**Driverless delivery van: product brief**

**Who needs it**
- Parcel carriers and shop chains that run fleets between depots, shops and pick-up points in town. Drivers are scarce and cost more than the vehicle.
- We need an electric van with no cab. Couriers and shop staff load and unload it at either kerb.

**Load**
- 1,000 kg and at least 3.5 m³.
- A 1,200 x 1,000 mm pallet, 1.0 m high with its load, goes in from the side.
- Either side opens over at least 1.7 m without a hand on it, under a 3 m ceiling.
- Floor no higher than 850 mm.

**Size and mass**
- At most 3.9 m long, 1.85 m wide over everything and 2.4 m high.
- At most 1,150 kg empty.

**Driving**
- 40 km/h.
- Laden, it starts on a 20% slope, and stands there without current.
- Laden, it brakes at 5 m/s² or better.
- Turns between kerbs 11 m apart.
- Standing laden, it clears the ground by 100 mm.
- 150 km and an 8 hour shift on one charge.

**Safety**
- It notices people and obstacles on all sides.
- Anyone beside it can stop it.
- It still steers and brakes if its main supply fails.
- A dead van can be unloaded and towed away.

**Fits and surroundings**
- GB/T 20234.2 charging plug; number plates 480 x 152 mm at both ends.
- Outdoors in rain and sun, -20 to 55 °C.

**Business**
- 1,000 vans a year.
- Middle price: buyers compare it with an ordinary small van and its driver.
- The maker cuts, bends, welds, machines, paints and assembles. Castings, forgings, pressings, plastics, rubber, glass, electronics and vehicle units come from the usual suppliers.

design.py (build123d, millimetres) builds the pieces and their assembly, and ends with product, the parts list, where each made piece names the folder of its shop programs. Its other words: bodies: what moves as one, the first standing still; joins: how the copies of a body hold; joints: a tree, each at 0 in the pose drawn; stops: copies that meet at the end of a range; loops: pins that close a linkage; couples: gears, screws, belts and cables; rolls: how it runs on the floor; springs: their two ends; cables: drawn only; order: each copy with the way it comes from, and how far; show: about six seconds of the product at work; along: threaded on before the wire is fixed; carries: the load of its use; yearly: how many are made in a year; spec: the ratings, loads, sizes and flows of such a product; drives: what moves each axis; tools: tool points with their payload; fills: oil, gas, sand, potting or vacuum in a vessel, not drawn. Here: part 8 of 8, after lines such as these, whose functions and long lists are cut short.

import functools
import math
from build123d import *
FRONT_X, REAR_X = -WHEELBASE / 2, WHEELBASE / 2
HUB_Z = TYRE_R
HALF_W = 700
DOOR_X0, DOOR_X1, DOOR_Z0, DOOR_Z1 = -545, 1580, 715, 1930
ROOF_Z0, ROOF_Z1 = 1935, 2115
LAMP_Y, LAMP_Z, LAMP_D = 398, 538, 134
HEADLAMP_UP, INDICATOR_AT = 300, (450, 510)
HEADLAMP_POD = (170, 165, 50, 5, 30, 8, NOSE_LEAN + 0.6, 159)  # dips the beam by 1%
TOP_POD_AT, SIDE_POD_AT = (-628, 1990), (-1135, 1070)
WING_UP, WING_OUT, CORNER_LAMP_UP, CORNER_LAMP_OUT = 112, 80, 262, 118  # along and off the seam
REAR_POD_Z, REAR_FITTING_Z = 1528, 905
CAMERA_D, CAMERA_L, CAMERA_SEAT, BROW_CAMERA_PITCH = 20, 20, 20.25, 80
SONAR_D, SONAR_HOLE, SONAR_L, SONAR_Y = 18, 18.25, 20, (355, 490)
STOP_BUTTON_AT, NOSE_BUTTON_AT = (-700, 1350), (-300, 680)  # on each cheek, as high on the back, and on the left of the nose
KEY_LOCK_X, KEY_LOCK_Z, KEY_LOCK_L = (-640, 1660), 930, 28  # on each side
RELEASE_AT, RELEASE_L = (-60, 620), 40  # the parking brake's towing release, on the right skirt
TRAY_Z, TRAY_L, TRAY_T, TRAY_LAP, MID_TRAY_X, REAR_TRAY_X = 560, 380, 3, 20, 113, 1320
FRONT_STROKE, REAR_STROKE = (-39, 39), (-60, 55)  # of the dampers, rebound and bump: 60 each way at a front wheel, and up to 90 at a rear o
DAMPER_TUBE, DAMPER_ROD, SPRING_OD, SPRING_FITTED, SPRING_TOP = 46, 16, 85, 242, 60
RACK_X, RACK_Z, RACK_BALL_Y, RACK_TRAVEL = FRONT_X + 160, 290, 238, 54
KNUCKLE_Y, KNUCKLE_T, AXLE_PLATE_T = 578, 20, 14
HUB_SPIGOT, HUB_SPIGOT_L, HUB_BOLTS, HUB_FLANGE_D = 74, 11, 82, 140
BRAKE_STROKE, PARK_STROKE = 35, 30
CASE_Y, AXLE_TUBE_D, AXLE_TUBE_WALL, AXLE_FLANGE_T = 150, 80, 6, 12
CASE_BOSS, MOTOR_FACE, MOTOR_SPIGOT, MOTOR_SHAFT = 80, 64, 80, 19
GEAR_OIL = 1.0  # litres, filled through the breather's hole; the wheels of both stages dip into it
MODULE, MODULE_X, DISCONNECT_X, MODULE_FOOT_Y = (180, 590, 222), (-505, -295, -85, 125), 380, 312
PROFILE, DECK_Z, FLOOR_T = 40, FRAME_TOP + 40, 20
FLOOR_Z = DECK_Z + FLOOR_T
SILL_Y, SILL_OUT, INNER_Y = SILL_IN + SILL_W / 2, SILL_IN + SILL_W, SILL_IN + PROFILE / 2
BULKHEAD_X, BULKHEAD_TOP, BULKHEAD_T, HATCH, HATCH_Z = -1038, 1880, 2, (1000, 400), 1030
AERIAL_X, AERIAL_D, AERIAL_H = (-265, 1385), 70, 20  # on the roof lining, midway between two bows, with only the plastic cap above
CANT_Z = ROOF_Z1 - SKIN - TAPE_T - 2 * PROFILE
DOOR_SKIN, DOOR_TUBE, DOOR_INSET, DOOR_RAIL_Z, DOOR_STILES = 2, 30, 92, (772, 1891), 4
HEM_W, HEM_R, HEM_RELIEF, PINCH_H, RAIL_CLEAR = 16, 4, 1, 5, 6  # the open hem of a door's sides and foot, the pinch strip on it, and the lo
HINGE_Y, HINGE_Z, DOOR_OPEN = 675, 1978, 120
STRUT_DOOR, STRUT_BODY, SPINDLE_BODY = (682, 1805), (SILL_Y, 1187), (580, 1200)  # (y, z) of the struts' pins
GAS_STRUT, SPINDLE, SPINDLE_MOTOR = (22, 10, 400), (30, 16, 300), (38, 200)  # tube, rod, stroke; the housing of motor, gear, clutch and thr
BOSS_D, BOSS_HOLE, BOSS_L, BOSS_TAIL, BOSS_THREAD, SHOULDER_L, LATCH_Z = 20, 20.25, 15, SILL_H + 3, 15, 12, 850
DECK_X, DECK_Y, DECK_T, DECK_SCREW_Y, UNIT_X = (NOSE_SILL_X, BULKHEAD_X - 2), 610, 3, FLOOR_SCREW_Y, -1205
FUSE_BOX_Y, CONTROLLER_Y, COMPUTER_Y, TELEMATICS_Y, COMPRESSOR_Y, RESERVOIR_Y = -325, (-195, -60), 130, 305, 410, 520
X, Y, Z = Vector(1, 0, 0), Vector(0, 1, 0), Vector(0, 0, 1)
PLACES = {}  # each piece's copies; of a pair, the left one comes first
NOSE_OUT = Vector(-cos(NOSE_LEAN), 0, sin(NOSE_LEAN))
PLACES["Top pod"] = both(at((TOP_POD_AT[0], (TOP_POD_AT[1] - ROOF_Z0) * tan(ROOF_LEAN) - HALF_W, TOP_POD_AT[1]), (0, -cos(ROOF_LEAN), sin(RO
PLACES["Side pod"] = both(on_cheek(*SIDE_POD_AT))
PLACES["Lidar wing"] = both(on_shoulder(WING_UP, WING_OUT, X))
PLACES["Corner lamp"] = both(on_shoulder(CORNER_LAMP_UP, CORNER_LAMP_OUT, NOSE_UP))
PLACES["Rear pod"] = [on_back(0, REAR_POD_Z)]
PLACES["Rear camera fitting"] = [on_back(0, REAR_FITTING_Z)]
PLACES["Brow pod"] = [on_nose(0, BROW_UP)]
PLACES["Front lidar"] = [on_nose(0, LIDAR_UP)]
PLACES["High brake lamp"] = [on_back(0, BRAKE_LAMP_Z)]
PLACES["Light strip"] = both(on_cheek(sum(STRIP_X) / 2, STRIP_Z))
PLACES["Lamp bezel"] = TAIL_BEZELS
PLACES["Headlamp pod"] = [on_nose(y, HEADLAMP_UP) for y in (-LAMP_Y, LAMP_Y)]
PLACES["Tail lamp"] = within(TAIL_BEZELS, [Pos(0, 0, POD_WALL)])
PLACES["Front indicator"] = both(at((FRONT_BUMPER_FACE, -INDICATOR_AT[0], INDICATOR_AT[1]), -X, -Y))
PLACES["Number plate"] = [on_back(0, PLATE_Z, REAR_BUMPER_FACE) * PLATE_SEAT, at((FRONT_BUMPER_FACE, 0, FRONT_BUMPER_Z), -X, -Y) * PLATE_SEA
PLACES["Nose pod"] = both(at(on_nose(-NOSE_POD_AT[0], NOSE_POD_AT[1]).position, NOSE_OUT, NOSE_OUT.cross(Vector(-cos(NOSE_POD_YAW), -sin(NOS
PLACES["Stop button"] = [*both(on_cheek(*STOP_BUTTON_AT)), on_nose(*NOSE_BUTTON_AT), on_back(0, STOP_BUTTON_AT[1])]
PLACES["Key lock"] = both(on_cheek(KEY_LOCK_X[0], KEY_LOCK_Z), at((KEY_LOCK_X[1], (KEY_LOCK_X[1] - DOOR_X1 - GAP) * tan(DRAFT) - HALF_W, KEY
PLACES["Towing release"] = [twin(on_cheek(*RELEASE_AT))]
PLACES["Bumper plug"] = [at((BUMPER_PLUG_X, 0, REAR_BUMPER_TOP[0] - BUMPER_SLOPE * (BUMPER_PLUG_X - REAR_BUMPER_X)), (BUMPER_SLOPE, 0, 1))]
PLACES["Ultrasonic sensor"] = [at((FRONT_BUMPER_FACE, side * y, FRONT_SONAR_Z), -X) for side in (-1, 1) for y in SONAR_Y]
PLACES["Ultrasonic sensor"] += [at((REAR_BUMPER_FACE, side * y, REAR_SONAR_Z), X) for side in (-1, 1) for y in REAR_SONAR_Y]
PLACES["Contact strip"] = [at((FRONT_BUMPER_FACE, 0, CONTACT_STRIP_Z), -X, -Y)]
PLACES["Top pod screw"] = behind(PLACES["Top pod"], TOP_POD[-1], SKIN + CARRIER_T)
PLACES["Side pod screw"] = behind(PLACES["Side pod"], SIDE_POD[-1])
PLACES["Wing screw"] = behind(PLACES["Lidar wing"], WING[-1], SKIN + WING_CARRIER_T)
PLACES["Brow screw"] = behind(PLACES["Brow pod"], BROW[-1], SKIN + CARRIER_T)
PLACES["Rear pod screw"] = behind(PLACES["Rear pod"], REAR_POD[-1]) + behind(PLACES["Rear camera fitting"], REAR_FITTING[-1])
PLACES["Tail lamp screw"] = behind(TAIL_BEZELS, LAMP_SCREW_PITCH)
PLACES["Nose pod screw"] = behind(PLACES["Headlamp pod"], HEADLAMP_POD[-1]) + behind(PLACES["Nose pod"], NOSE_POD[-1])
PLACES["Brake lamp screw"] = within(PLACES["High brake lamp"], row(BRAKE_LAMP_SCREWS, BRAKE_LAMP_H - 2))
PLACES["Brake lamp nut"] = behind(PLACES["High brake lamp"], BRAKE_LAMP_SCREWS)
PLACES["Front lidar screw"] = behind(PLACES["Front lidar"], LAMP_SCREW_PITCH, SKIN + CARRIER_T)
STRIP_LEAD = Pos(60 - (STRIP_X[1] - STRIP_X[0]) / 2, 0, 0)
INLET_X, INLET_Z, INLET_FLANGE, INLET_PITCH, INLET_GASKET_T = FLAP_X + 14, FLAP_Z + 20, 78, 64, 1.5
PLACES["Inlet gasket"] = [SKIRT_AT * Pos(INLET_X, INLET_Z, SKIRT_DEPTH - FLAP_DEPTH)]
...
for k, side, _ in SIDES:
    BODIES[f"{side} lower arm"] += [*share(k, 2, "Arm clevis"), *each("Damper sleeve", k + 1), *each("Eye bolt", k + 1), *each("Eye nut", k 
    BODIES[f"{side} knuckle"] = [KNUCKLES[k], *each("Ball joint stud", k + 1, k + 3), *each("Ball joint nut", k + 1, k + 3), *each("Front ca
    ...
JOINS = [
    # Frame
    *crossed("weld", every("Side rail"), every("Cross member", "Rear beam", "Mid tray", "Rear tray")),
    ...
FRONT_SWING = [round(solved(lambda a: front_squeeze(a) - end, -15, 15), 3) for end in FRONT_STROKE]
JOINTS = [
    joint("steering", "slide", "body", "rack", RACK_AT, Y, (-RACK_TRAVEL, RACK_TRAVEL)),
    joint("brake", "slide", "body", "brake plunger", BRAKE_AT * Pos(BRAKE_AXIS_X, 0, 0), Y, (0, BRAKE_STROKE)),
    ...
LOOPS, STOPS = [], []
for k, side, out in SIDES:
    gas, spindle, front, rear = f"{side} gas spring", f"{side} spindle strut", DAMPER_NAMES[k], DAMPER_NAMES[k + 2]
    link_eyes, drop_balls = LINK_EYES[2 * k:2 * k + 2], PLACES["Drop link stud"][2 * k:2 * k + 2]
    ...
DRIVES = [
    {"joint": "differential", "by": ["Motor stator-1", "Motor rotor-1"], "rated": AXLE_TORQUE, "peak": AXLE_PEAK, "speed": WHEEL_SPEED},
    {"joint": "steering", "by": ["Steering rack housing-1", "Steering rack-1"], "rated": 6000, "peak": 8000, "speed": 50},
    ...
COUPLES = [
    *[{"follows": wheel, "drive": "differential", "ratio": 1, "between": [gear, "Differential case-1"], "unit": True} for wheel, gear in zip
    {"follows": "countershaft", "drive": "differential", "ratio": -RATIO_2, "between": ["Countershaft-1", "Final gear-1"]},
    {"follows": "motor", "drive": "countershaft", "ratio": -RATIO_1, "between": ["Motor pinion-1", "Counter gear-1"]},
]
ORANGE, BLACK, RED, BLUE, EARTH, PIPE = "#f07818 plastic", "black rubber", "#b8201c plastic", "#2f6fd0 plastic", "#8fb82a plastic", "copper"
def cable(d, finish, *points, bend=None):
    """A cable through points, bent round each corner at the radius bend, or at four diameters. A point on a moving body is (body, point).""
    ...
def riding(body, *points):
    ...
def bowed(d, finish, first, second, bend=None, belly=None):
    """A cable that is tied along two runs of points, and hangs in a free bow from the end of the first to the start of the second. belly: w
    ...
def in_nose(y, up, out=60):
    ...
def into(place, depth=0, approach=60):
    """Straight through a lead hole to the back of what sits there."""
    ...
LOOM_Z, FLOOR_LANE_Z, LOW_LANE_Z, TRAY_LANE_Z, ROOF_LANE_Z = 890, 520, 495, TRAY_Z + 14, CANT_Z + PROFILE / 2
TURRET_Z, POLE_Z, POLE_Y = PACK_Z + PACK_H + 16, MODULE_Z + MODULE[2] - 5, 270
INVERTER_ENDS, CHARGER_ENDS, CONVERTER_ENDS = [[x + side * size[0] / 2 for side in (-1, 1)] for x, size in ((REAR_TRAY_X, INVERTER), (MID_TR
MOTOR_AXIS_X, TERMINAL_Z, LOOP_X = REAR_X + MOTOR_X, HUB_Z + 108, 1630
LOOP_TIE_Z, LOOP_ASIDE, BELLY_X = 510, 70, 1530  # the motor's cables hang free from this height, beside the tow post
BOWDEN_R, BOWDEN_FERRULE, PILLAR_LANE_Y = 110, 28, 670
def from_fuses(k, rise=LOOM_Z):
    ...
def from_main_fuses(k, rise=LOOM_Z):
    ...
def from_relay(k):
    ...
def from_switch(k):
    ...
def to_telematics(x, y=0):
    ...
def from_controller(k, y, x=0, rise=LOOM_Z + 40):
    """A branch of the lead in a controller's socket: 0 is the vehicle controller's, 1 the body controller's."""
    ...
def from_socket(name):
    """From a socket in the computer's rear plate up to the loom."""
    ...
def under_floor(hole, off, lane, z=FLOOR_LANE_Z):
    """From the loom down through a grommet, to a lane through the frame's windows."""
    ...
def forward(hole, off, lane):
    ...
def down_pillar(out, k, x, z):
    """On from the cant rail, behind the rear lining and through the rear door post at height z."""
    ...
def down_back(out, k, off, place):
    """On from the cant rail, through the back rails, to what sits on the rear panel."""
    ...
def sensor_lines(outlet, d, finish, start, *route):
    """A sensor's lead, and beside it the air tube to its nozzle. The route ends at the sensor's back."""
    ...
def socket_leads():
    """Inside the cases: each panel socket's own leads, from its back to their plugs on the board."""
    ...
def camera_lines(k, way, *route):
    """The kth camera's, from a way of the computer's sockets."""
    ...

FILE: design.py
def from_valve_block(y, z):
    return [BRAKE_AT * Pos(x, -y, z) for x in (104, 145)]


def corner_cables(k, side, out):
    def run(*points, body="body"):
        return riding(body, *[(x, out * y, z) for x, y, z in points])

    knuckle, piston_x, rear_piston_x, piston_y, (lever_x, lever_z) = f"{side} knuckle", FRONT_X - 108, REAR_X - 108, KNUCKLE_Y - 40, (REAR_X - 125, HUB_Z + 40)
    yoke = (PLACES["Parking rod"][0] * Pos(PARK_YOKE_X + 12, out * PARK_CABLE_Y, PARK_AXIS_Z)).position
    return [
        # In front, hose and sensor lead arch from a tie on the brace to one beside the kingpin, with 60 mm of slack; lock and droop together take 40.
        bowed(6, BLACK, [*from_valve_block(out * 38, 5), *run((-1325, 215, 280), (-1240, 215, 280), (-1240, 215, 305))],
              run((-1112, 492, 318), (-1112, 492, HUB_Z), (piston_x, 492, HUB_Z), (piston_x, piston_y, HUB_Z), body=knuckle)),
        bowed(4, BLACK, [*from_valve_block(out * 38, -25), *run((-1325, 215, 262), (-1228, 215, 262), (-1228, 215, 295))],
              run((-1104, 498, 305), (-1104, 498, 280), (-1083, 535, HUB_Z), (-1083, KNUCKLE_Y - HUB_SPIGOT_L, HUB_Z), body=knuckle)),
        # Behind, all three pass through the bay gusset's window, and bow from there to the axle.
        cable(4.75, PIPE, *from_valve_block(out * 24, 30), *run((-1310, 140, LOW_LANE_Z), (560, 140, LOW_LANE_Z), (600, 200, 400), (600, 330, 400))),
        bowed(6, BLACK, run((600, 330, 400), (600, 360, 400), (605, 370, 425)), run((rear_piston_x - 20, 420, 300), (rear_piston_x, 450, HUB_Z), (rear_piston_x, piston_y, HUB_Z), body="axle")),
        bowed(4, BLACK, [*from_valve_block(out * 10, 30), *run((-1310, 141, FLOOR_LANE_Z), (570, 141, FLOOR_LANE_Z), (600, 200, 440), (600, 350, 440), (595, 355, 465))],
              run((REAR_X - 80, 440, 365), (REAR_X - 50, 455, 365), (REAR_X, 520, HUB_Z + 54), (REAR_X, KNUCKLE_Y - AXLE_PLATE_T, HUB_Z + 54), body="axle")),
        bowed(6, BLACK, [("parking rod", yoke), yoke + X * 110, *run((BAY_PLATE_X[1], 200, FLOOR_LANE_Z), (585, 300, 485), (640, 325, 395))],
              run((lever_x, KNUCKLE_Y - BOWDEN_FERRULE, lever_z), (lever_x, KNUCKLE_Y, lever_z), body="axle"), bend=BOWDEN_R),
    ]


def pinch_lead(k, side, out):
    """From the body controller in a bow to the front gooseneck, round its rim, and under the seal to the door's pinch strip."""
    neck, y = PLACES["Gooseneck"][2 * k], out * (HALF_W - DOOR_SKIN - 2)
    x, rim = neck.position.X, [(neck * Rot(0, turn, 0) * Pos(0, 0, -84)).position for turn in range(DOOR_OPEN, 0, -20)]
    body = [*from_controller(1, 8 * out), in_nose(out * 570, 400), in_nose(out * 570, 1250, 0), *[(a, out * 570, z) for a, z in ((-720, 2020), (x + 130, 2020))], *[(x + a, out * 590, 1915) for a in (130, 105)]]
    door = [rim[0] + X * 22, *rim, (x, out * 660, 1875), (x - 18, out * 660, 1855), (x - 18, y, 1855), (x - 45, y, 1855), (DOOR_X0 + HEM_W, y - out * 5, 1855)]
    return bowed(3, BLACK, body, riding(f"{side} door", *door))


def side_cables(k, side, out):
    latch_z, (front_x, rear_x) = LATCH_Z - 2, [place.position.X for place in PLACES["Door latch"][:2]]
    motor = STRUT_FEET[2 * k + 1] * Pos(80, 0, 0)
    return [
        cable(5, BLACK, *from_fuses(k), in_nose(out * LAMP_Y, 230), *into(PLACES["Headlamp pod"][k], HEADLAMP_POD[2])),
        cable(5, BLACK, *from_fuses(2 + k), in_nose(out * 520, 230, 100), *into(PLACES["Corner lamp"][k])),
        cable(4, BLACK, *from_fuses(4 + k, 950), (-1235, out * 580, 950), *into(PLACES["Light strip"][k] * STRIP_LEAD, 0, 110)),
        cable(5, BLACK, *from_fuses(6 + k, 940), (-1090, out * 500, 940), (-1090, out * SILL_Y, 940), (-700, out * SILL_Y, latch_z), (front_x, out * SILL_Y, latch_z)),
        cable(5, BLACK, *from_fuses(8 + k), *down_pillar(out, 1, 1695, latch_z), (rear_x, out * SILL_Y, latch_z)),
        cable(7, BLACK, *from_fuses(10 + k), *down_pillar(out, 3, 1675, STRUT_BODY[1]), (motor.position.X, out * SILL_Y, STRUT_BODY[1]),
              *riding(f"{side} spindle strut case", motor.position + Y * (out * 45), motor.position + Y * (out * SPINDLE_MOTOR[0] / 2))),
        pinch_lead(k, side, out),
        cable(6, BLACK, *from_fuses(12 + k), *under_floor(7, 6 * out, out * 182), (700, out * 182, FLOOR_LANE_Z), (950, out * 260, 545), (1560, out * 260, 545), *into(PLACES["Tail lamp"][k], 0, 120)),
        cable(4, BLACK, *from_fuses(24 + k), *forward(8, 5 * out, out * 165), (-1450, out * 165, INDICATOR_AT[1]), *into(PLACES["Front indicator"][k], 0, 130)),
        *camera_lines(k, 6 - 6 * k, in_nose(out * 500, 400), in_nose(out * 500, 1250, 0), (-760, out * 500, TOP_POD_AT[1]), *into(PLACES["Top pod"][k])),
        *camera_lines(2 + k, 7 - 6 * k, (SIDE_POD_AT[0], out * 500, SIDE_POD_AT[1]), *into(PLACES["Side pod"][k])),
        *camera_lines(9 + k, 8 - 6 * k, *into(PLACES["Nose pod"][k])),
        *sensor_lines(11 + k, 5, BLUE, from_switch(1 + k), (-1330, out * 400, LOOM_Z + 50), in_nose(out * 540, WING_UP, WING_OUT), *into(PLACES["Corner lidar"][k], 0, 140)),
    ]


def brow_lines(k):
    pod, x = PLACES["Brow pod"][0], (k - 1) * 4.5
    turn = [pod * Pos(x, 0, 14), PLACES["Camera"][6 + k] * Pos(0, 0, -CAMERA_L - 18)] if k != 1 else [pod * Pos(0, 0, 10)]
    return camera_lines(6 + k, 9 + k, in_nose(-x, 800), pod * Pos(x, 0, -70), *turn)


def aerial_lead(k):
    """Up the nose and along the right cant rail, under the roof bows."""
    y, z, x = 585 - 6 * k, CANT_Z + PROFILE, AERIAL_X[k]
    return cable(5, BLACK, *to_telematics(50 * k - 25, 25)[::-1], in_nose(y, 400), in_nose(y, 1250, 0), (-720, y, z - 10), (x - 80, y, z - 10), (x, y, z + 6), (x, AERIAL_D / 2, z + 6))


def release_cable(lock, latch):
    z = LATCH_Z + 3
    back, corner = [(lock * Pos(0, 0, -depth)).position for depth in (KEY_LOCK_L, KEY_LOCK_L + 22)]
    return cable(3, BLACK, back, corner, (corner.X, latch.position.Y, z), (latch.position.X, latch.position.Y, z), bend=30)


SONAR_PLUGS, REAR_SONAR_PLUGS = [[(place * Pos(0, 0, -SONAR_L)).position - Z * 4 for place in sorted(sonars, key=lambda place: place.position.Y)]
                                 for sonars in (PLACES["Ultrasonic sensor"][:4], PLACES["Ultrasonic sensor"][4:])]
AUX_PLUGS = [PLACES["Auxiliary battery"][0] * pole * Pos(0, 0, 14) for pole in AUX_POLES]
INLET_BACK, JUMP_BACK = (PLACES["Charge inlet"][0] * Pos(0, 0, INLET_SPAN[0])).position, (PLACES["Jump socket"][0] * Pos(0, 0, -20)).position
PARK_AT, PARK_FRONT, RELEASE_BACK = PLACES["Parking actuator"][0], -PARK_UNIT[0] / 2, (PLACES["Towing release"][0] * Pos(0, 0, -RELEASE_L)).position


def to_parking(y, z, lane):
    """From a lane under the floor to a plug in the parking actuator's front face."""
    return [(-330, lane, FLOOR_LANE_Z), (-230, y, TRAY_Z + z), PARK_AT * Pos(PARK_FRONT, y, z)]


def to_brake(x, y):
    """Down to a plug on top of the brake actuator's valve block."""
    return [BRAKE_AT * Pos(x, y, z) for z in (130, 45)]


# 76.8 V, 400 Ah, four modules in series, 300 A fuse: two 50 mm2 cores to the inverter (245 A peak), which feeds the motor by three and reads its resolver and thermistor;
#   fused two-core leads to the charger (38 A, from the inlet's 230 V 16 A) and to the DC-DC converter (22 A).
#   The modules' thermistors and heating films are chained to the battery manager. Under 5 °C it feeds the films from the charger (1 kW, 11.4 A) before it lets the modules charge, and in frost it keeps them at 5 °C while they do (about 200 W).
# Earth: the inlet's earth core ends on the charger's case. Charger, converter, inverter and battery case are bolted to the frame; the motor, which rides on bushes, has a strap.
# 12 V: the converter (110 A, two 25 mm2 cores fused at 125) and the 30 Ah battery (two of 35 mm2, at 200) meet in the main fuse block, and either carries on alone. Each lead below has plus and minus.
#   From that block, each on a fuse of its own: steering rack (65 A peak, 10 mm2, 80), brake actuator (60 A peak, 10 mm2, 80), distribution module (16 mm2, 100) and jump socket (6 mm2, 50).
#   The leads of rack and brake actuator go through separate grommets. Both have their own drivers and encoders, and each has a CAN lead of its own from the vehicle controller.
#   The four wheel speed sensors go to the brake actuator's anti-lock block, which passes the speed to the parking actuator by a lead of its own.
#   The motor's Hall sensor gives the parking actuator a second signal, and is fed by it; its cores run in the motor's signal lead and straight through the inverter.
#   From the distribution module, 42 A on the road, with CAN in the same leads: both controllers, computer (25 W, and 17 W for the eleven cameras, each behind a resettable fuse), Ethernet switch
#   (4 W, and 24 W for the three lidars on its fused ports), telematics box (6 W, with two aerials under the roof cap), lamps (8 A in all), sounder (2 A), compressor (10 A), air valves,
#   ultrasonic sensors (a chain in front and one behind, on one way), stop relay, parking actuator (15 A, 2.5 mm2), and the control leads of inverter and charger. The charger reports a plug in the inlet, and the van then stays parked.
#   The charger's control lead runs on to the battery manager. The CAN bus has its two 120 ohm end resistors in the computer and in the inverter.
#   At rest, the door struts (15 A, Hall encoders) run on the module's H-bridges and the latches (5 A) on its switched ways; the four door switches and the two pinch strips go to the body controller.
# Stop circuit: the stop buttons, the contact strip and the vehicle controller's watchdog hold the stop relay in, each on a lead of its own but for the left and rear buttons, which are in series with the nose's; the battery manager can open it too.
#   Its three contacts feed the traction contactors' coils, the door ways, and the stop inputs of brake and parking actuator. When they open, the brake actuator stops the van and the parking actuator then holds it.
# Two brake circuits, front and rear, with hoses where they cross to a knuckle or the axle; two parking cables and the towing release's.
# Air: each of the eleven cameras and three lidars has a 4 mm tube from the reservoir's manifold beside its lead; the four valves serve front, left, right and rear.
# The looms are tied to the frame and skeleton every 300 mm with edge clips, which stay undrawn
CABLES = [
    # Traction and charging
    *[cable(12, ORANGE, (a + 10, way * POLE_Y, POLE_Z), (b - 10, way * POLE_Y, POLE_Z)) for a, b, way in zip(MODULE_X, MODULE_X[1:], (1, -1, 1))],
    *[cable(6, BLACK, (a + MODULE[0] / 2, 100, MODULE_Z + 100), (b - MODULE[0] / 2, 100, MODULE_Z + 100)) for a, b in zip(MODULE_X, (*MODULE_X[1:], DISCONNECT_X - 10))],
    *[cable(12, ORANGE, (x, 10 - POLE_Y, POLE_Z), (x, y, POLE_Z), (240, y, POLE_Z), (330, y, MODULE_Z + 176), (380, y, MODULE_Z + 176)) for x, y in ((MODULE_X[0], -60), (MODULE_X[-1], -110))],
    *[cable(14, ORANGE, (DISCONNECT_X + TURRET_D / 2, y, TURRET_Z), (620, y, TURRET_Z), (900, y + 22, TRAY_LANE_Z), (INVERTER_ENDS[0], y + 22, TRAY_LANE_Z)) for y in (TURRET_Y - 12, TURRET_Y + 12)],
    *[bowed(d, finish, [(INVERTER_ENDS[1], y - LOOP_ASIDE, TRAY_LANE_Z), (LOOP_X, y - LOOP_ASIDE, TRAY_LANE_Z), (LOOP_X, y - LOOP_ASIDE, LOOP_TIE_Z)],
            riding("axle", (MOTOR_AXIS_X + 80, y, TERMINAL_Z), (MOTOR_AXIS_X + 45, y, TERMINAL_Z)), belly=(BELLY_X, y - LOOP_ASIDE / 2, TERMINAL_Z - 20))
      for d, finish, y in (*[(14, ORANGE, y) for y in (-12, -34, -56)], (7, EARTH, -76))],
    bowed(7, BLACK, [(INVERTER_ENDS[1], -160, TRAY_LANE_Z), (LOOP_X, -160, TRAY_LANE_Z), (LOOP_X, -175, LOOP_TIE_Z)],
          riding("axle", *[(MOTOR_AXIS_X + x, y, HUB_Z + 30) for x, y in ((50, -215), (0, -215), (0, CASE_Y - MOTOR_FACE - MOTOR_L))]), belly=(BELLY_X, -200, HUB_Z + 50)),
    cable(11, ORANGE, *[(DISCONNECT_X - 25, TURRET_Y, z) for z in (TURRET_Z + 14, TRAY_LANE_Z)], (CHARGER_ENDS[1], TURRET_Y, TRAY_LANE_Z)),
    cable(9, ORANGE, (DISCONNECT_X, TURRET_Y + TURRET_D / 2, TURRET_Z), (DISCONNECT_X, 120, TURRET_Z), (340, 120, TRAY_LANE_Z), (CONVERTER_ENDS[1], 120, TRAY_LANE_Z)),
    cable(12, ORANGE, INLET_BACK, (INLET_X, -300, INLET_Z), (960, -300, INLET_Z), (640, -255, FLOOR_LANE_Z), (420, -255, FLOOR_LANE_Z), (340, -222, TRAY_LANE_Z + 20), (CHARGER_ENDS[1], -222, TRAY_LANE_Z + 20)),
    # Main fuse block
    *[cable(12, finish, *from_main_fuses(k, pole.position.Z + 70), pole * Pos(0, 0, 70), pole) for k, finish, pole in zip((0, 4), (RED, BLACK), AUX_PLUGS)],
    *[cable(10, finish, *from_main_fuses(k), *under_floor(hole, 0, y), (-420, y, FLOOR_LANE_Z), (-280, y, TRAY_LANE_Z), (CONVERTER_ENDS[0], y, TRAY_LANE_Z)) for k, finish, hole, y in ((3, RED, 2, 155), (5, BLACK, 3, 167))],
    cable(18, RED, *from_main_fuses(1, 960), *from_fuses(16, 960)[::-1]),
    cable(14, RED, *from_main_fuses(2), *under_floor(0, 0, 100), (RACK_X + 62, 100, FLOOR_LANE_Z), (RACK_X + 62, 100, RACK_Z + 114)),
    cable(14, RED, *from_main_fuses(7), *forward(1, 0, -110), BRAKE_AT * Pos(BRAKE_AXIS_X, 110, 130), BRAKE_AT * Pos(BRAKE_AXIS_X, 110, 37)),
    cable(12, RED, *from_main_fuses(6), *under_floor(4, -3, -162, LOW_LANE_Z), (700, -162, LOW_LANE_Z), (840, -284, 540), (JUMP_BACK.X, -284, 540), (JUMP_BACK.X, -560, JUMP_BACK.Z), JUMP_BACK),
    # Steering and brakes
    cable(4, BLACK, *from_controller(0, 8), *under_floor(6, 6, 130), (RACK_X + 62, 130, FLOOR_LANE_Z), (RACK_X + 62, 130, RACK_Z + 114)),
    cable(4, BLACK, *from_controller(0, -8), *forward(7, 0, -30), *to_brake(85, 30)),
    cable(4, BLACK, *to_brake(40, -20)[::-1], (-1190, 20, FLOOR_LANE_Z), *to_parking(20, 25, 20)),
    cable(4, BLACK, (INVERTER_ENDS[0], -140, TRAY_LANE_Z), (900, -140, TRAY_LANE_Z), (760, -147, 535), (-210, -147, 535), (-210, -20, TRAY_Z + 60), PARK_AT * Pos(PARK_FRONT, -20, 60)),
    cable(5, BLACK, RELEASE_BACK, (RELEASE_BACK.X, 520, RELEASE_BACK.Z), (-200, 380, 548), (-200, 160, 548), (-200, 0, TRAY_Z + PARK_AXIS_Z), PARK_AT * Pos(PARK_RELEASE_X, 0, PARK_AXIS_Z), bend=BOWDEN_R),
    # Stop circuit
    *[cable(9, RED, *from_fuses(14 + k), *from_relay(3 * k)[::-1]) for k in (0, 1)],
    cable(5, BLACK, *from_relay(1), (-1090, 560, 920), (-1090, 660, 920), (STOP_BUTTON_AT[0], 660, 1100), (STOP_BUTTON_AT[0], 660, STOP_BUTTON_AT[1] - 10)),
    cable(5, BLACK, *from_relay(2), *into(PLACES["Stop button"][2], -47, 130)),
    cable(5, BLACK, *[PLACES["Stop button"][2] * Pos(6, 0, -z) for z in (47, 130)], (-1090, -560, 920), (-1090, -660, 920), (STOP_BUTTON_AT[0], -660, 1100), (STOP_BUTTON_AT[0], -660, STOP_BUTTON_AT[1] - 10)),
    cable(5, BLACK, *[PLACES["Stop button"][2] * Pos(0, 6, -z) for z in (47, 110)], *down_back(-1, 2, -5, PLACES["Stop button"][3])[1:-2], (BACK_POST_X, -10, STOP_BUTTON_AT[1])),
    cable(4, BLACK, *from_relay(6), *forward(9, -6, -155), (-1450, -155, 480), *into(PLACES["Contact strip"][0] * CONTACT_LEAD, 0, 130)),
    cable(6, BLACK, *from_relay(7), *under_floor(5, -6.5, -172), (180, -172, FLOOR_LANE_Z), (270, TURRET_Y, TURRET_Z), (DISCONNECT_X - TURRET_D / 2, TURRET_Y, TURRET_Z)),
    cable(4, BLACK, *from_controller(0, 0, 8), *from_relay(5)[::-1]),
    cable(4, BLACK, *from_relay(4), *forward(9, 0, 0), *to_brake(85, 0)),
    cable(4, BLACK, *from_relay(8), *under_floor(4, 6, -20), *to_parking(-20, 25, -20)),
    *[release_cable(lock, latch) for lock, latch in zip(PLACES["Key lock"], PLACES["Door latch"])],
    # Distribution module
    cable(6, BLACK, *from_fuses(17), *from_switch(0)[::-1]),
    cable(5, BLACK, *from_fuses(18), *to_telematics(-30)),

    cable(4, BLACK, *from_fuses(19), *[(x, RESERVOIR_Y - 20, z) for x, z in ((-1095, LOOM_Z), (-1095, DECK_TOP + 9), (UNIT_X + 40, DECK_TOP + 9))]),
    cable(6, BLACK, *from_fuses(20), *under_floor(5, 0, -152), (760, -152, FLOOR_LANE_Z), (900, -152, TRAY_LANE_Z), (INVERTER_ENDS[0], -152, TRAY_LANE_Z)),
    cable(6, BLACK, *from_fuses(21), *under_floor(5, 6.5, -162), (-280, -162, FLOOR_LANE_Z), (-180, -162, TRAY_LANE_Z), (CHARGER_ENDS[0], -162, TRAY_LANE_Z)),
    cable(6, BLACK, *[(x, TURRET_Y + 25, z) for x, z in ((CHARGER_ENDS[1], TRAY_LANE_Z), (DISCONNECT_X, TRAY_LANE_Z), (DISCONNECT_X, TURRET_Z + 14))]),
    cable(8, BLACK, *from_fuses(27), *under_floor(6, -4, 0), *to_parking(0, 14, 0)),
    cable(4, BLACK, *from_fuses(22), *forward(9, 6, 12), (-1430, 0, FLOOR_LANE_Z), *[PLACES["Sounder"][0] * Pos(0, 0, SOUNDER[2] + z) for z in (47, 0)]),
    cable(4, BLACK, *from_fuses(23), *forward(8, 0, -148), (-1470, -148, 500), (-1480, -SONAR_Y[1], 540), SONAR_PLUGS[0] + X * 30, SONAR_PLUGS[0]),
    cable(4, BLACK, *[Vector(point) + X * 5 for point in from_fuses(23)], *under_floor(3, 7.5, 175), (700, 175, FLOOR_LANE_Z), (950, 250, 545), (1560, 250, 545),
          REAR_SONAR_PLUGS[3] - X * 100 + Z * 30, REAR_SONAR_PLUGS[3] - X * 30, REAR_SONAR_PLUGS[3]),
    *[cable(4, BLACK, a, a + way * 30, a + way * 90 - Z * 30, b + way * 90 - Z * 30, b + way * 30, b) for plugs, way in ((SONAR_PLUGS, X), (REAR_SONAR_PLUGS, X * -1)) for a, b in zip(plugs, plugs[1:])],
    *[cable(12, BLACK, *from_fuses(26 + 2 * k, LOOM_Z + 40), *from_controller(k, 0)[::-1]) for k in (0, 1)],
    cable(4, BLACK, *from_fuses(29), *down_back(-1, 0, 0, PLACES["High brake lamp"][0])),
    cable(7, BLACK, *from_fuses(30), *from_socket("Supply socket")[::-1]),
    cable(6, BLACK, *from_fuses(31), *[(x, COMPRESSOR_Y + 15, z) for x, z in ((-1080, LOOM_Z), (-1080, DECK_TOP + 30), (UNIT_X + COMPRESSOR[0] / 2, DECK_TOP + 30))]),
    # Ethernet, aerials, air and cameras
    cable(6, BLUE, *from_socket("Ethernet socket"), *from_switch(3)[::-1]),
    cable(6, BLUE, *from_switch(4), *to_telematics(30)),
    *[aerial_lead(k) for k in (0, 1)],
    *sensor_lines(13, 5, BLUE, from_switch(5), in_nose(100, 600), *into(PLACES["Front lidar"][0], 0, 90)),
    cable(8, BLUE, *[(x, y, DECK_TOP + 50) for x, y in ((UNIT_X - 75, COMPRESSOR_Y), (UNIT_X - 125, COMPRESSOR_Y), (UNIT_X - 125, RESERVOIR_Y), (UNIT_X - 75, RESERVOIR_Y))]),
    *[line for k in range(3) for line in brow_lines(k)],
    *[line for k, pod in enumerate(PLACES["Rear pod"] + PLACES["Rear camera fitting"]) for line in camera_lines(4 + k, 3 + k, *down_back(1, 2 * k, 7.6 * k - 3.8, pod))],
    *[one for side in SIDES for one in corner_cables(*side) + side_cables(*side)],
    *socket_leads(),
]


# ======== Order of assembly ========

def named(what):
    return [copy for name in ([what] if isinstance(what, str) else what) for copy in (each(name) if name in PLACES else [name])]


def first(what):
    return {"put": named(what)}


def put(what, way, travel):
    return {"put": named(what), "from": xyz(way), "travel": travel}


def led(what, *moves):
    """Comes in along several straight moves, given from its place outward."""
    return {"put": named(what), "path": [xyz(move) for move in moves]}


def axial(what, travel):
    """Steps that bring each copy in along its own z; a negative travel, from the other end."""
    ways = {}
    for copy in named(what):
        ways.setdefault(tuple(xyz(way_of(place_of(copy)) * math.copysign(1, travel))), []).append(copy)
    return [put(copies, way, abs(travel)) for way, copies in ways.items()]


def singly(what, travel, *moves):
    """A step for each copy; moves lead it on from the end of its own axis to the outside."""
    return [led(copy, way_of(place_of(copy)) * travel, *moves) for copy in named(what)]


def by_way_of(what, travel, point, way_out):
    """A step for each copy that is put in from within the box: along its own axis, along y, x and z to point, and out."""
    steps = []
    for copy in named(what):
        off = way_of(place_of(copy)) * travel
        move = Vector(point) - place_of(copy).position - off
        steps.append(led(copy, off, Y * move.Y, X * move.X, Z * move.Z, way_out))
    return steps


def through_door(what, travel):
    return by_way_of(what, travel, (0, 0, HATCH_Z), Y * -1400)


def through_hand_hole(what, travel):
    return by_way_of(what, travel, (BACK_WALL_X - 100, 0, REAR_POD_Z), X * 300)


def panel_steps(what, *nuts):
    """Sockets or locks, and the nuts that hold them from behind."""
    return [*axial(what, 50), *axial(each("Panel nut", *nuts), 35)]


def outward(what, travel):
    """Steps that bring the left copies in from the left and the right ones from the right; a negative travel, from inside."""
    return [put([copy for copy in named(what) if place_of(copy).position.Y * out > 0], Y * (out * math.copysign(1, travel)), abs(travel)) for _, _, out in SIDES]


def group(name, *steps):
    return {"group": name, "steps": list(steps)}


def arm_group(k):
    arm, up = Plane(ARMS[k]), way_of(ARMS[k])
    return group(ARM_NAMES[k], first(ARM_PLATES[k]), put(share(k, 5, "Wishbone tube"), up, 60), led(share(k, 5, "Wishbone gusset"), arm.x_dir * 24, up * 60), put(share(k, 5, "Ball joint seat"), -up, 40),
                 *([put(share(k, 2, "Arm clevis"), up, 60)] if k < 2 else []),
                 *axial(share(k, 5, "Thrust collar"), 20), *axial(share(k, 5, "Wishbone bush"), 65), put(share(k, 5, "Wishbone sleeve"), arm.y_dir, 245), put(share(k, 5, "Ball joint socket", "Ball joint stud"), -up, 90),
                 put(share(k, 5, "Ball joint clip"), up, 70))


def damper_group(k):
    axis, balls = way_of(DAMPERS[k]), each("Rear damper ball", k - 1, k + 1) if k > 1 else []
    return group(DAMPER_NAMES[k], first([DAMPER_BODIES[k], DAMPER_RODS[k], BUMP_SPRINGS[k], *balls]), put(SPRINGS[k], -axis, 380), put(share(k, 4, "Spring seat"), -axis, 160), put(share(k, 4, "Seat lock ring"), -axis, 160),
                 *([] if balls else axial(each("Damper sleeve", k + 1, k + 3), 60)))


def hub_steps(k, end):
    out, bolts = way_of(CORNERS[k]), share(k % 2, 2, f"{end} hub bolt")
    by_arm = [bolt for bolt in bolts if FRONT_X < place_of(bolt).position.X < 0 and place_of(bolt).position.Z > HUB_Z]  # it comes in over the steering arm
    return [put([HUB_BEARINGS[k], HUBS[k]], out, 110), *singly(by_arm, 35, (X + Z) * 120), *singly([bolt for bolt in bolts if bolt not in by_arm], 35), put(share(k, 4, "Brake disc"), out, 80),
            put(share(k % 2, 2, f"{end} caliper"), -X, 110), *axial(share(k % 2, 2, f"{end} caliper bolt"), 35)]


def eye_bolts(*numbers):
    return [*singly(each("Eye bolt", *numbers), 85), *singly(each("Eye nut", *numbers), 24)]


def corner_steps(k, side, out):
    return [arm_group(k), arm_group(k + 2), damper_group(k),
            group(f"{side} corner", first(f"@{side} lower arm"), put(f"@{side} front damper", way_of(DAMPERS[k]), 80), *eye_bolts(k + 1), put(KNUCKLES[k], Z, 60), *axial(each("Ball joint nut", k + 1), 30),
                  led(f"@{side} upper arm", Z * 40, way_of(DAMPERS[k]) * 320), *axial(each("Ball joint nut", k + 3), 30), *hub_steps(k, "Front")),
            put(f"@{side} corner", out * Y, 400), *axial(each("Wishbone bolt", k + 1, k + 3), 285), *axial(each("Wishbone nut", k + 1, k + 3), 40), *eye_bolts(k + 5)]


def housing_group(k, side, out):
    tower = [put("Tower leg", Z, 60), put("Tower web", Z, 90), put("Tower top", Z, 40)] if k == 0 else []
    return group(f"{side} axle housing", first(AXLE_TUBES[k]), put(share(k, 2, "Axle flange"), -out * Y, 30), put(share(k, 2, "Axle bracket"), out * Y, 230), put(share(k, 2, "Axle end plate"), out * Y, 40),
                 put(share(k, 2, "Stabiliser lug"), -X, 40), *tower)


def pod_group(name, k=0, cameras=()):
    """A pod with its cameras, and the step that sets it on its panel."""
    pod = each(name)[k]
    return [group(pod.lower(), first(pod), *axial(each("Camera", *cameras), 30)), put(f"@{pod.lower()}", way_of(place_of(pod)), 40)]


def door_steps(k, side, out):
    rails, stiles, bosses, pins = share(k, 2, "Lower door rail", "Door rail"), share(k, 2, "Door stile"), door_bosses(k), door_bosses(k, "Door pin")
    return [group(f"{side} door", first(rails[0]), put(stiles, Z, 40), put(rails[1], Z, 40), put(share(k, 2, "Gooseneck"), -out * Y, 60), *axial(bosses, 30), *axial(share(k, 2, "Hinge bush"), 25),
                  put(share(k, 2, "Door skin"), out * Y, 30), put(share(k, 2, "Pinch strip"), -out * Y, 130), put(share(k, 2, "Door lining"), -out * Y, 130),
                  put(share(k, 2, "Gas spring tube", "Gas spring rod"), -X, 40), put(share(k, 2, "Spindle strut case", "Spindle strut rod"), X, 40), *axial(pins, 30)),
            put(f"@{side} door", out * Y, 200)]


def cheek_steps(k, side, out):
    fittings = [*axial(each("Stop button", k + 1), 60), *axial(each("Stop button nut", k + 1), 50), *panel_steps(each("Key lock", 2 * k + 1), 2 * k + 8)]
    return [group(f"{side} cheek", first(f"{side.title()} cheek"), put(share(k, 2, "Cheek hanger"), -out * Y, 30), *pod_group("Side pod", k, [k + 3]), *axial(share(k, 2, "Side pod screw"), 20), *axial(share(k, 2, "Light strip"), 20), *fittings),
            put(f"@{side} cheek", out * Y, 100), *through_door(share(k, 2, "Cheek screw"), 20)]


def skirt_steps(k, side, out):
    hangers, release = share(k, 2, "Skirt hanger"), panel_steps("Towing release", 12) if k else []
    inlet = [put("Inlet bracket", Y, 30), *axial("Inlet gasket", 30), *axial("Charge inlet", 90), *axial("Inlet screw", 30), *axial("Inlet nut", 20), *axial("Socket seal", 30), *panel_steps("Jump socket", 7), *axial("Push latch", 70),
             put(["Flap washer", "Flap pin ring"], -Y, 30), group("flap", first("Charge flap"), put("Flap keeper", Y, 20)), put("@flap", -Y, 30), put("Flap pin", Z, 260)]
    return [group(f"{side} skirt", first(f"{side.title()} skirt"), put(hangers[:1] + share(k, 2, "Stay hanger", "Sliding hanger"), -out * Y, 40), *release), put(f"@{side} skirt", out * Y, 100),
            group(f"{side} quarter", first(f"{side.title()} rear quarter"), put(hangers[1:], -out * Y, 40), *([put("Quarter hanger", -Y, 40)] if k else inlet)), put(f"@{side} quarter", out * Y, 100),
            *singly(share(k, 2, "Slide bush", "Float bush"), 20), *singly(share(k, 2, "Skirt screw", "Stay screw", "Slide screw"), 28), *singly(share(k, 2, "Float screw"), 32), *singly("Quarter screw" if k else "Inlet bracket screw", 20)]


def carrier_steps(carrier, k, unit, screws):
    """A pod with the lidar or lamp that is screwed to its end, and the step that sets it on the nose."""
    pod = each(carrier)[k]
    return [group(pod.lower(), first(pod), *axial(share(k, 2, unit), 20), *axial(share(k, 2, screws), 80)), put(f"@{pod.lower()}", way_of(place_of(pod)), 40)]


def cover_steps(cover, sockets, nuts, travel):
    return [group(cover.lower(), first(cover), *panel_steps(sockets, *nuts)), put(f"@{cover.lower()}", way_of(place_of(cover)), travel)]


def wheel_steps(k):
    out = way_of(CORNERS[k])
    return [put(share(k, 4, "Wheel rim", "Tyre"), out, 260), *[put(share(k, 4, part), out, 50) for part in ("Wheel nut", "Cap ring", "Wheel cover", "Cover screw", "Hub cap")]]


def for_sides(steps):
    return [step for side in SIDES for step in steps(*side)]


ORDER = [
    # The frame is welded and coated.
    first("Side rail-1"), put(["Cross member", "Mid tray", "Rear tray"], Y, 40), put("Side rail-2", Y, 40), *outward(["Outrigger", "Box mount"], 100), put("Rear beam", X, 60), put("Crash tube", -X, 40), put("Front beam", -X, 60),
    put(["Suspension plate", "Bay plate", "Tow post"], -Z, 40), put(["Longeron", "Tow receiver"], -Z, 70), put("Battery slide", Z, 60), put(["Arm hanger", "Front brace", "Bay gusset", "Tray nut"], -Z, 40), put("Hanger web", X, 60),
    *axial(["Outrigger cap", "Spring doubler", "Stabiliser pad"], 40), *axial("Frame clevis", 40), *outward("Skirt stay", 150), put("Beam post", -Z, 40), put("Lower beam", -X, 40), put("Tow brace", Y, 60), put("Tow collar", X, 30), *axial(["Bumper nut", "Sounder nut"], 20),
    # Front suspension, steering and brake actuator
    *for_sides(corner_steps),
    group("steering", first(["Steering rack housing", "Steering rack", "Tie rod"]), *axial("Tie rod lock nut", -60),
          *[put(share(k, 2, "Tie rod end", "Tie rod end stud"), way_of(PLACES["Tie rod"][k]), 50) for k in (0, 1)]),
    led("@steering", Z * -40, X * 60, Z * -300), *axial(each("Unit bolt")[:4], 30), *axial("Tie rod end nut", 30),
    put(["Brake actuator", "Brake plunger"], -X, 60), *axial(each("Unit bolt")[4:], 30),
    # Rear axle
    group("motor", first(["Motor stator", "Motor rotor"]), *axial("Motor key", 20), put("Motor pinion", Y, 40), *axial("Motor plug", 30)),
    group("countershaft", first("Countershaft"), *axial("Counter key", 20), put("Counter gear", -Y, 60), *axial("Roller bearing inner ring", 30)),
    group("differential", first(["Differential case", "Side gear"]), put("Final gear", -Y, 100), *axial("Final gear bolt", 30), *axial("Bearing shim", 30),
          *axial("Taper bearing inner ring", -30)),
    # Each half of the case gets its outer rings before the shafts go in, so that it closes without force.
    *[group(f"{side} case", first(GEAR_CASES[k]), put(share(k, 2, "Roller bearing outer ring", "Taper bearing outer ring"), -out * Y, 70), put(share(k, 2, "Shaft seal", "Flange dowel"), out * Y, 30)) for k, side, out in SIDES],
    *[housing_group(*side) for side in SIDES],
    group("axle", first("@left case"), put("@motor", -Y, 80), *axial("Motor bolt", 70),
          put("Case dowel", Y, 30), put("@countershaft", Y, 110), put("@differential", Y, 140),
          put("@right case", Y, 80), *axial(["Case bolt", "Drain plug", "Breather plug"], 60),
          *[put(f"@{side} axle housing", out * Y, 40) for _, side, out in SIDES], *singly(each("Axle flange bolt", 1, 3, 6, 8), 35, Z * -200), *singly(each("Axle flange bolt", 2, 5), 35, X * -200), *singly(each("Axle flange bolt", 4, 7), 35, X * 30, Z * 200),
          put(HALF_SHAFTS[0], -Y, LONG_REACH + 20), put(HALF_SHAFTS[1], Y, SHORT_REACH + 20), *hub_steps(2, "Rear"), *hub_steps(3, "Rear"), *axial("Half shaft nut", 40)),
    arm_group(4), put("@rear arm", X, 100), *axial(each("Wishbone bolt", 5), 285), *axial(each("Wishbone nut", 5), 40),
    put(each("Stabiliser bush", 1, 3), X, 40), put("Stabiliser bar", X, 30), put(each("Stabiliser bush", 2, 4), X, 40), *axial("Stabiliser strap", 60), *axial("Stabiliser bolt", 30),
    put("@axle", -Z, 300), *axial(each("Ball joint nut", 5), 300),
    *[group(f"{side} link", first(share(k, 2, "Trailing link")), put(share(k, 2, "Link seat"), out * Y, 40), put(share(k, 2, "Link joint socket", "Link joint ball"), -out * Y, 60), put(share(k, 2, "Link joint clip"), out * Y, 40)) for k, side, out in SIDES],
    put(["@left link", "@right link"], -Z, 100), *eye_bolts(9, 10, 11, 12),
    *[put(share(k, 2, "Drop link", "Drop link stud"), out * Y, 30) for k, _, out in SIDES], *singly("Stabiliser nut", 22),
    damper_group(2), damper_group(3), put(["@left rear damper", "@right rear damper"], X, 120), *eye_bolts(3, 4, 7, 8),
    # Power electronics and battery
    put(["Inverter", "Charger", "Converter"], Z, 160), put(["Parking actuator", "Parking rod"], Z, 160), *axial(["Rear tray bolt", "Mid tray bolt"], 140),
    group("battery", first("Battery tray"), put("Battery bar", Z, 280), put("Battery end plate", Z, 280), *outward(["Battery lug", "Battery side rim"], 40), put(["Battery end rim", "Battery nut"], Z, 40),
          put(["Battery module", "Battery disconnect unit"], Z, 280), *axial("Module bolt", 280), put(["Lid gasket", "Lid spacer"], Z, 60),
          group("lid", first("Battery lid"), put("Turret grommet", Z, 20)), put("@lid", Z, 80), *axial("Lid screw", 20)),
    put("@battery", -Y, 850), *axial("Battery bolt", 60),
    # The cargo box
    group("skeleton", first("Sill-1"), put("Nose sill-1", -X, 40), put("Bearer", Y, 40), put("Sill-2", Y, 40), put("Nose sill-2", Y, 40), put("Box foot", -Z, 30), put(["Door post", "Nose strut"], Z, 40),
          put(["Brow stub", "Cant rail"], Z, 200), put("Roof bow", Z, 40), put("Back stub", X, 40), put("Back post", X, 40), put("Back rail", X, 60), put("Nose bow", NOSE_OUT, 80),
          put("Bulkhead post", Z, 40), *outward("Lining post", -40), put("Bulkhead rail", Z, 40), put(["Nose beam", "Wing carrier"], NOSE_OUT, 80), put("Nose carrier", NOSE_OUT, 40), put("Pod carrier", -X, 40), *outward("Strut bracket", -40),
          *outward("Hinge cheek", 100), *axial("Post boss", 90), *outward("Header", 60), put("Lashing plate", -Z, 30), *axial("Sill nut", 30),
          *axial(["Post bush", "Strut lead bush"], 65), *axial("Rail bush", 45), *axial(["Nose bush", "Wing bush", "Pod bush"], 10),
          put("Rear lining", -Z, 1250), put("Floor side seal", Z, 30), put("Floor back seal", -X, 30), put("Corner baffle", -Z, 60)),
    put("@skeleton", Z, 100), *axial("Box bolt", 60), *singly("Box nut", 25),
    group("deck", first("Equipment deck"), put("Standoff", -Z, 20), put("Controller board", Z, 20), group("computer board", first("Carrier board"), put("Compute module", Z, 20)), put("@computer board", Z, 20),
          *axial("Board screw", 20), put(["Thermal pad", "Battery mat", "Controller gasket", "Computer gasket"], Z, 20),
          *[step for k in (1, 2) for step in cover_steps(f"Controller cover-{k}", f"Controller socket-{k}", [k], 50)],
          put(["Computer case", "Auxiliary battery", *[unit[0] for unit in DECK_UNITS + BACK_ROW]], Z, 50), put("Battery clamp", Z, 190), *axial(["Unit screw", "Controller cover screw"], 20),
          *cover_steps("Computer end plate-1", "Camera socket", [3, 4], 30), *cover_steps("Computer end plate-2", ["Ethernet socket", "Supply socket"], [5, 6], 30), *axial("End plate screw", 20), put("Grommet", Z, 20)),
    led("@deck", Z * 30, X * -500), *axial("Deck screw", 20), put("Nose seal", -X, 40),
    led("Floor board-1", Z * 30, X * 600, Y * -1400), led("Rear floor board", Z * 30, X * -400, Y * -1400), *axial("Inspection port", 40), *through_door(["Floor screw", "Lashing ring", "Lashing bolt"], 80),
    # The nose goes on while its inside can still be reached.
    *axial("Nose tape", 20),
    group("nose", first("Nose"), *[step for k in (0, 1) for step in carrier_steps("Headlamp pod", k, "Headlamp", "Headlamp screw") + pod_group("Nose pod", k, [10 + k])], *axial("Nose pod screw", 20),
          *axial("Corner lamp", 30), *axial("Stop button-3", 60), *axial("Stop button nut-3", 50)),
    put("@nose", NOSE_OUT, 250), *[step for k in (0, 1) for step in carrier_steps("Lidar wing", k, "Corner lidar", "Lidar screw")], *pod_group("Brow pod", 0, [7, 8, 9]), *axial("Front lidar", 30),
    *through_door("Wing screw", 40), *singly(["Brow screw", "Front lidar screw"], 300, Y * -1400),
    put("Bulkhead", -Y, 1400), put("Roof lining", -Z, 60), put("Satellite aerial", Z, 60),
    *axial("Latch nut", 20), *axial("Door latch", 50), *axial("Latch screw", 20), *outward(["Post seal", "Sill seal", "Header seal"], 30),
    *for_sides(cheek_steps), led("Hatch", X * 1000, Y * -1400), *singly("Hatch screw", 1000, Y * -1400), *[led(share(k, 2, "Side lining"), Y * -out * 60, X * 700, Y * out * 300) for k, _, out in SIDES],
    *for_sides(door_steps), put("Hinge washer", Z, 160), *axial("Hinge bolt", 58), *axial("Hinge nut", 19), *through_hand_hole("Post pin", 30),
    # The rest of the skin, with its sensors and lamps
    *axial(["Roof tape", "Back tape", "Pillar tape"], 20),
    group("roof", first("Roof cap"), put("Roof seal", -Z, 20)), put("@roof", Z, 200), *pod_group("Top pod", 0, [1]), *pod_group("Top pod", 1, [2]), *through_hand_hole("Top pod screw", 30),
    *[step for k, side, _ in SIDES for step in (group(f"{side} pillar", first(f"{side.title()} rear pillar"), *panel_steps(each("Key lock", 2 * k + 2), 2 * k + 9)), put(f"@{side} pillar", X, 200))],
    group("back", first("Rear panel"), *pod_group("Rear pod", 0, [5]), *pod_group("Rear camera fitting", 0, [6]), *axial("High brake lamp", 20), *axial(["Rear pod screw", "Brake lamp screw"], 30), *axial("Brake lamp nut", 20), *axial("Stop button-4", 60), *axial("Stop button nut-4", 50)),
    put("@back", X, 60),
    *outward("Arch liner", 300), *outward("Liner rib", 300), *singly("Liner screw", 20), *for_sides(skirt_steps),
    group("rear bumper", first("Rear bumper"), put(each("Bumper hanger", 3, 4), -X, 240), *axial(["Lamp bezel", "Bumper plug"], 30), *axial("Tail lamp", 40), *axial("Tail lamp screw", 20), *axial([*each("Ultrasonic sensor", 5, 6, 7, 8), "Number plate-1"], 40)),
    put("@rear bumper", X, 260), put("Sounder", -Z, 80), *axial("Sounder screw", 20),
    group("front bumper", first("Front bumper"), put(each("Bumper hanger", 1, 2), X, 200), *axial([*each("Ultrasonic sensor", 1, 2, 3, 4), "Contact strip", "Front indicator", "Number plate-2"], 40)),
    put("@front bumper", -X, 240), *axial("Bumper screw", 20),
    *[step for k in range(4) for step in wheel_steps(k)],
]


def sag(front, left, right):
    return {"left front suspension": front, "right front suspension": front, "left rear damper": left, "right rear damper": right}


PAYLOAD_KG = 1000

product = {
    "name": "Driverless delivery van",
    "yearly": 1000,
    "pieces": PIECES,
    "bodies": BODIES,
    "joins": JOINS,
    "joints": JOINTS,
    "loops": LOOPS,
    "stops": STOPS,
    "couples": COUPLES,
    "drives": DRIVES,
    "springs": [{"copy": spring, "from": [damper, xyz(place_of(spring))], "to": [f"{damper} rod", xyz(place_of(spring) * Pos(0, 0, SPRING_FITTED))]} for spring, damper in zip(SPRINGS, DAMPER_NAMES)],
    "rolls": {"along": [-1, 0, 0], "wheels": [[wheel, tyre] for wheel, tyre in zip(WHEELS, each("Tyre"))], "driven_by": WHEELS[2]},
    "tools": [{"on": "Floor board-1", "at": [0, 0, FLOOR_Z], "payload_kg": PAYLOAD_KG}],
    "carries": [{"on": every("Floor board", "Rear floor board"), "newtons": round(9.81 * PAYLOAD_KG)}],
    "fills": [{"in": "Right gear case-1", "of": "gear oil 75W-90", "litres": GEAR_OIL}],
    "cables": CABLES,
    "order": ORDER,
    "show": [
        {"move": {"differential": 240, "steering": RACK_TRAVEL, **sag(0.5, 0, 0)}, "seconds": 1.2},
        {"move": {"differential": 480, "steering": -RACK_TRAVEL, **sag(0.5, 0, 0)}, "seconds": 1.2},
        {"move": {"differential": 600, "steering": 0, "brake": BRAKE_STROKE, **sag(0, 0, 0)}, "seconds": 0.8},
        {"move": {"brake": 0, "parking brake": PARK_STROKE, "left door": DOOR_OPEN, "right door": DOOR_OPEN}, "seconds": 1.8},
        {"move": sag(FRONT_SWING[1] / 2, 0.6 * REAR_STROKE[1], 0.4 * REAR_STROKE[1]), "seconds": 0.6},
        {"move": {"left door": 0, "right door": 0, **sag(0, 0, 0)}, "seconds": 1.4},
    ],
    "spec": {
        "grams": 900_000,
        "size": [3450, None, ROOF_Z1],
        "volts": 76.8,
        "run_hours": 8,
        "use": "vehicle, outdoor",
        "celsius": [-20, 55],
    },
}
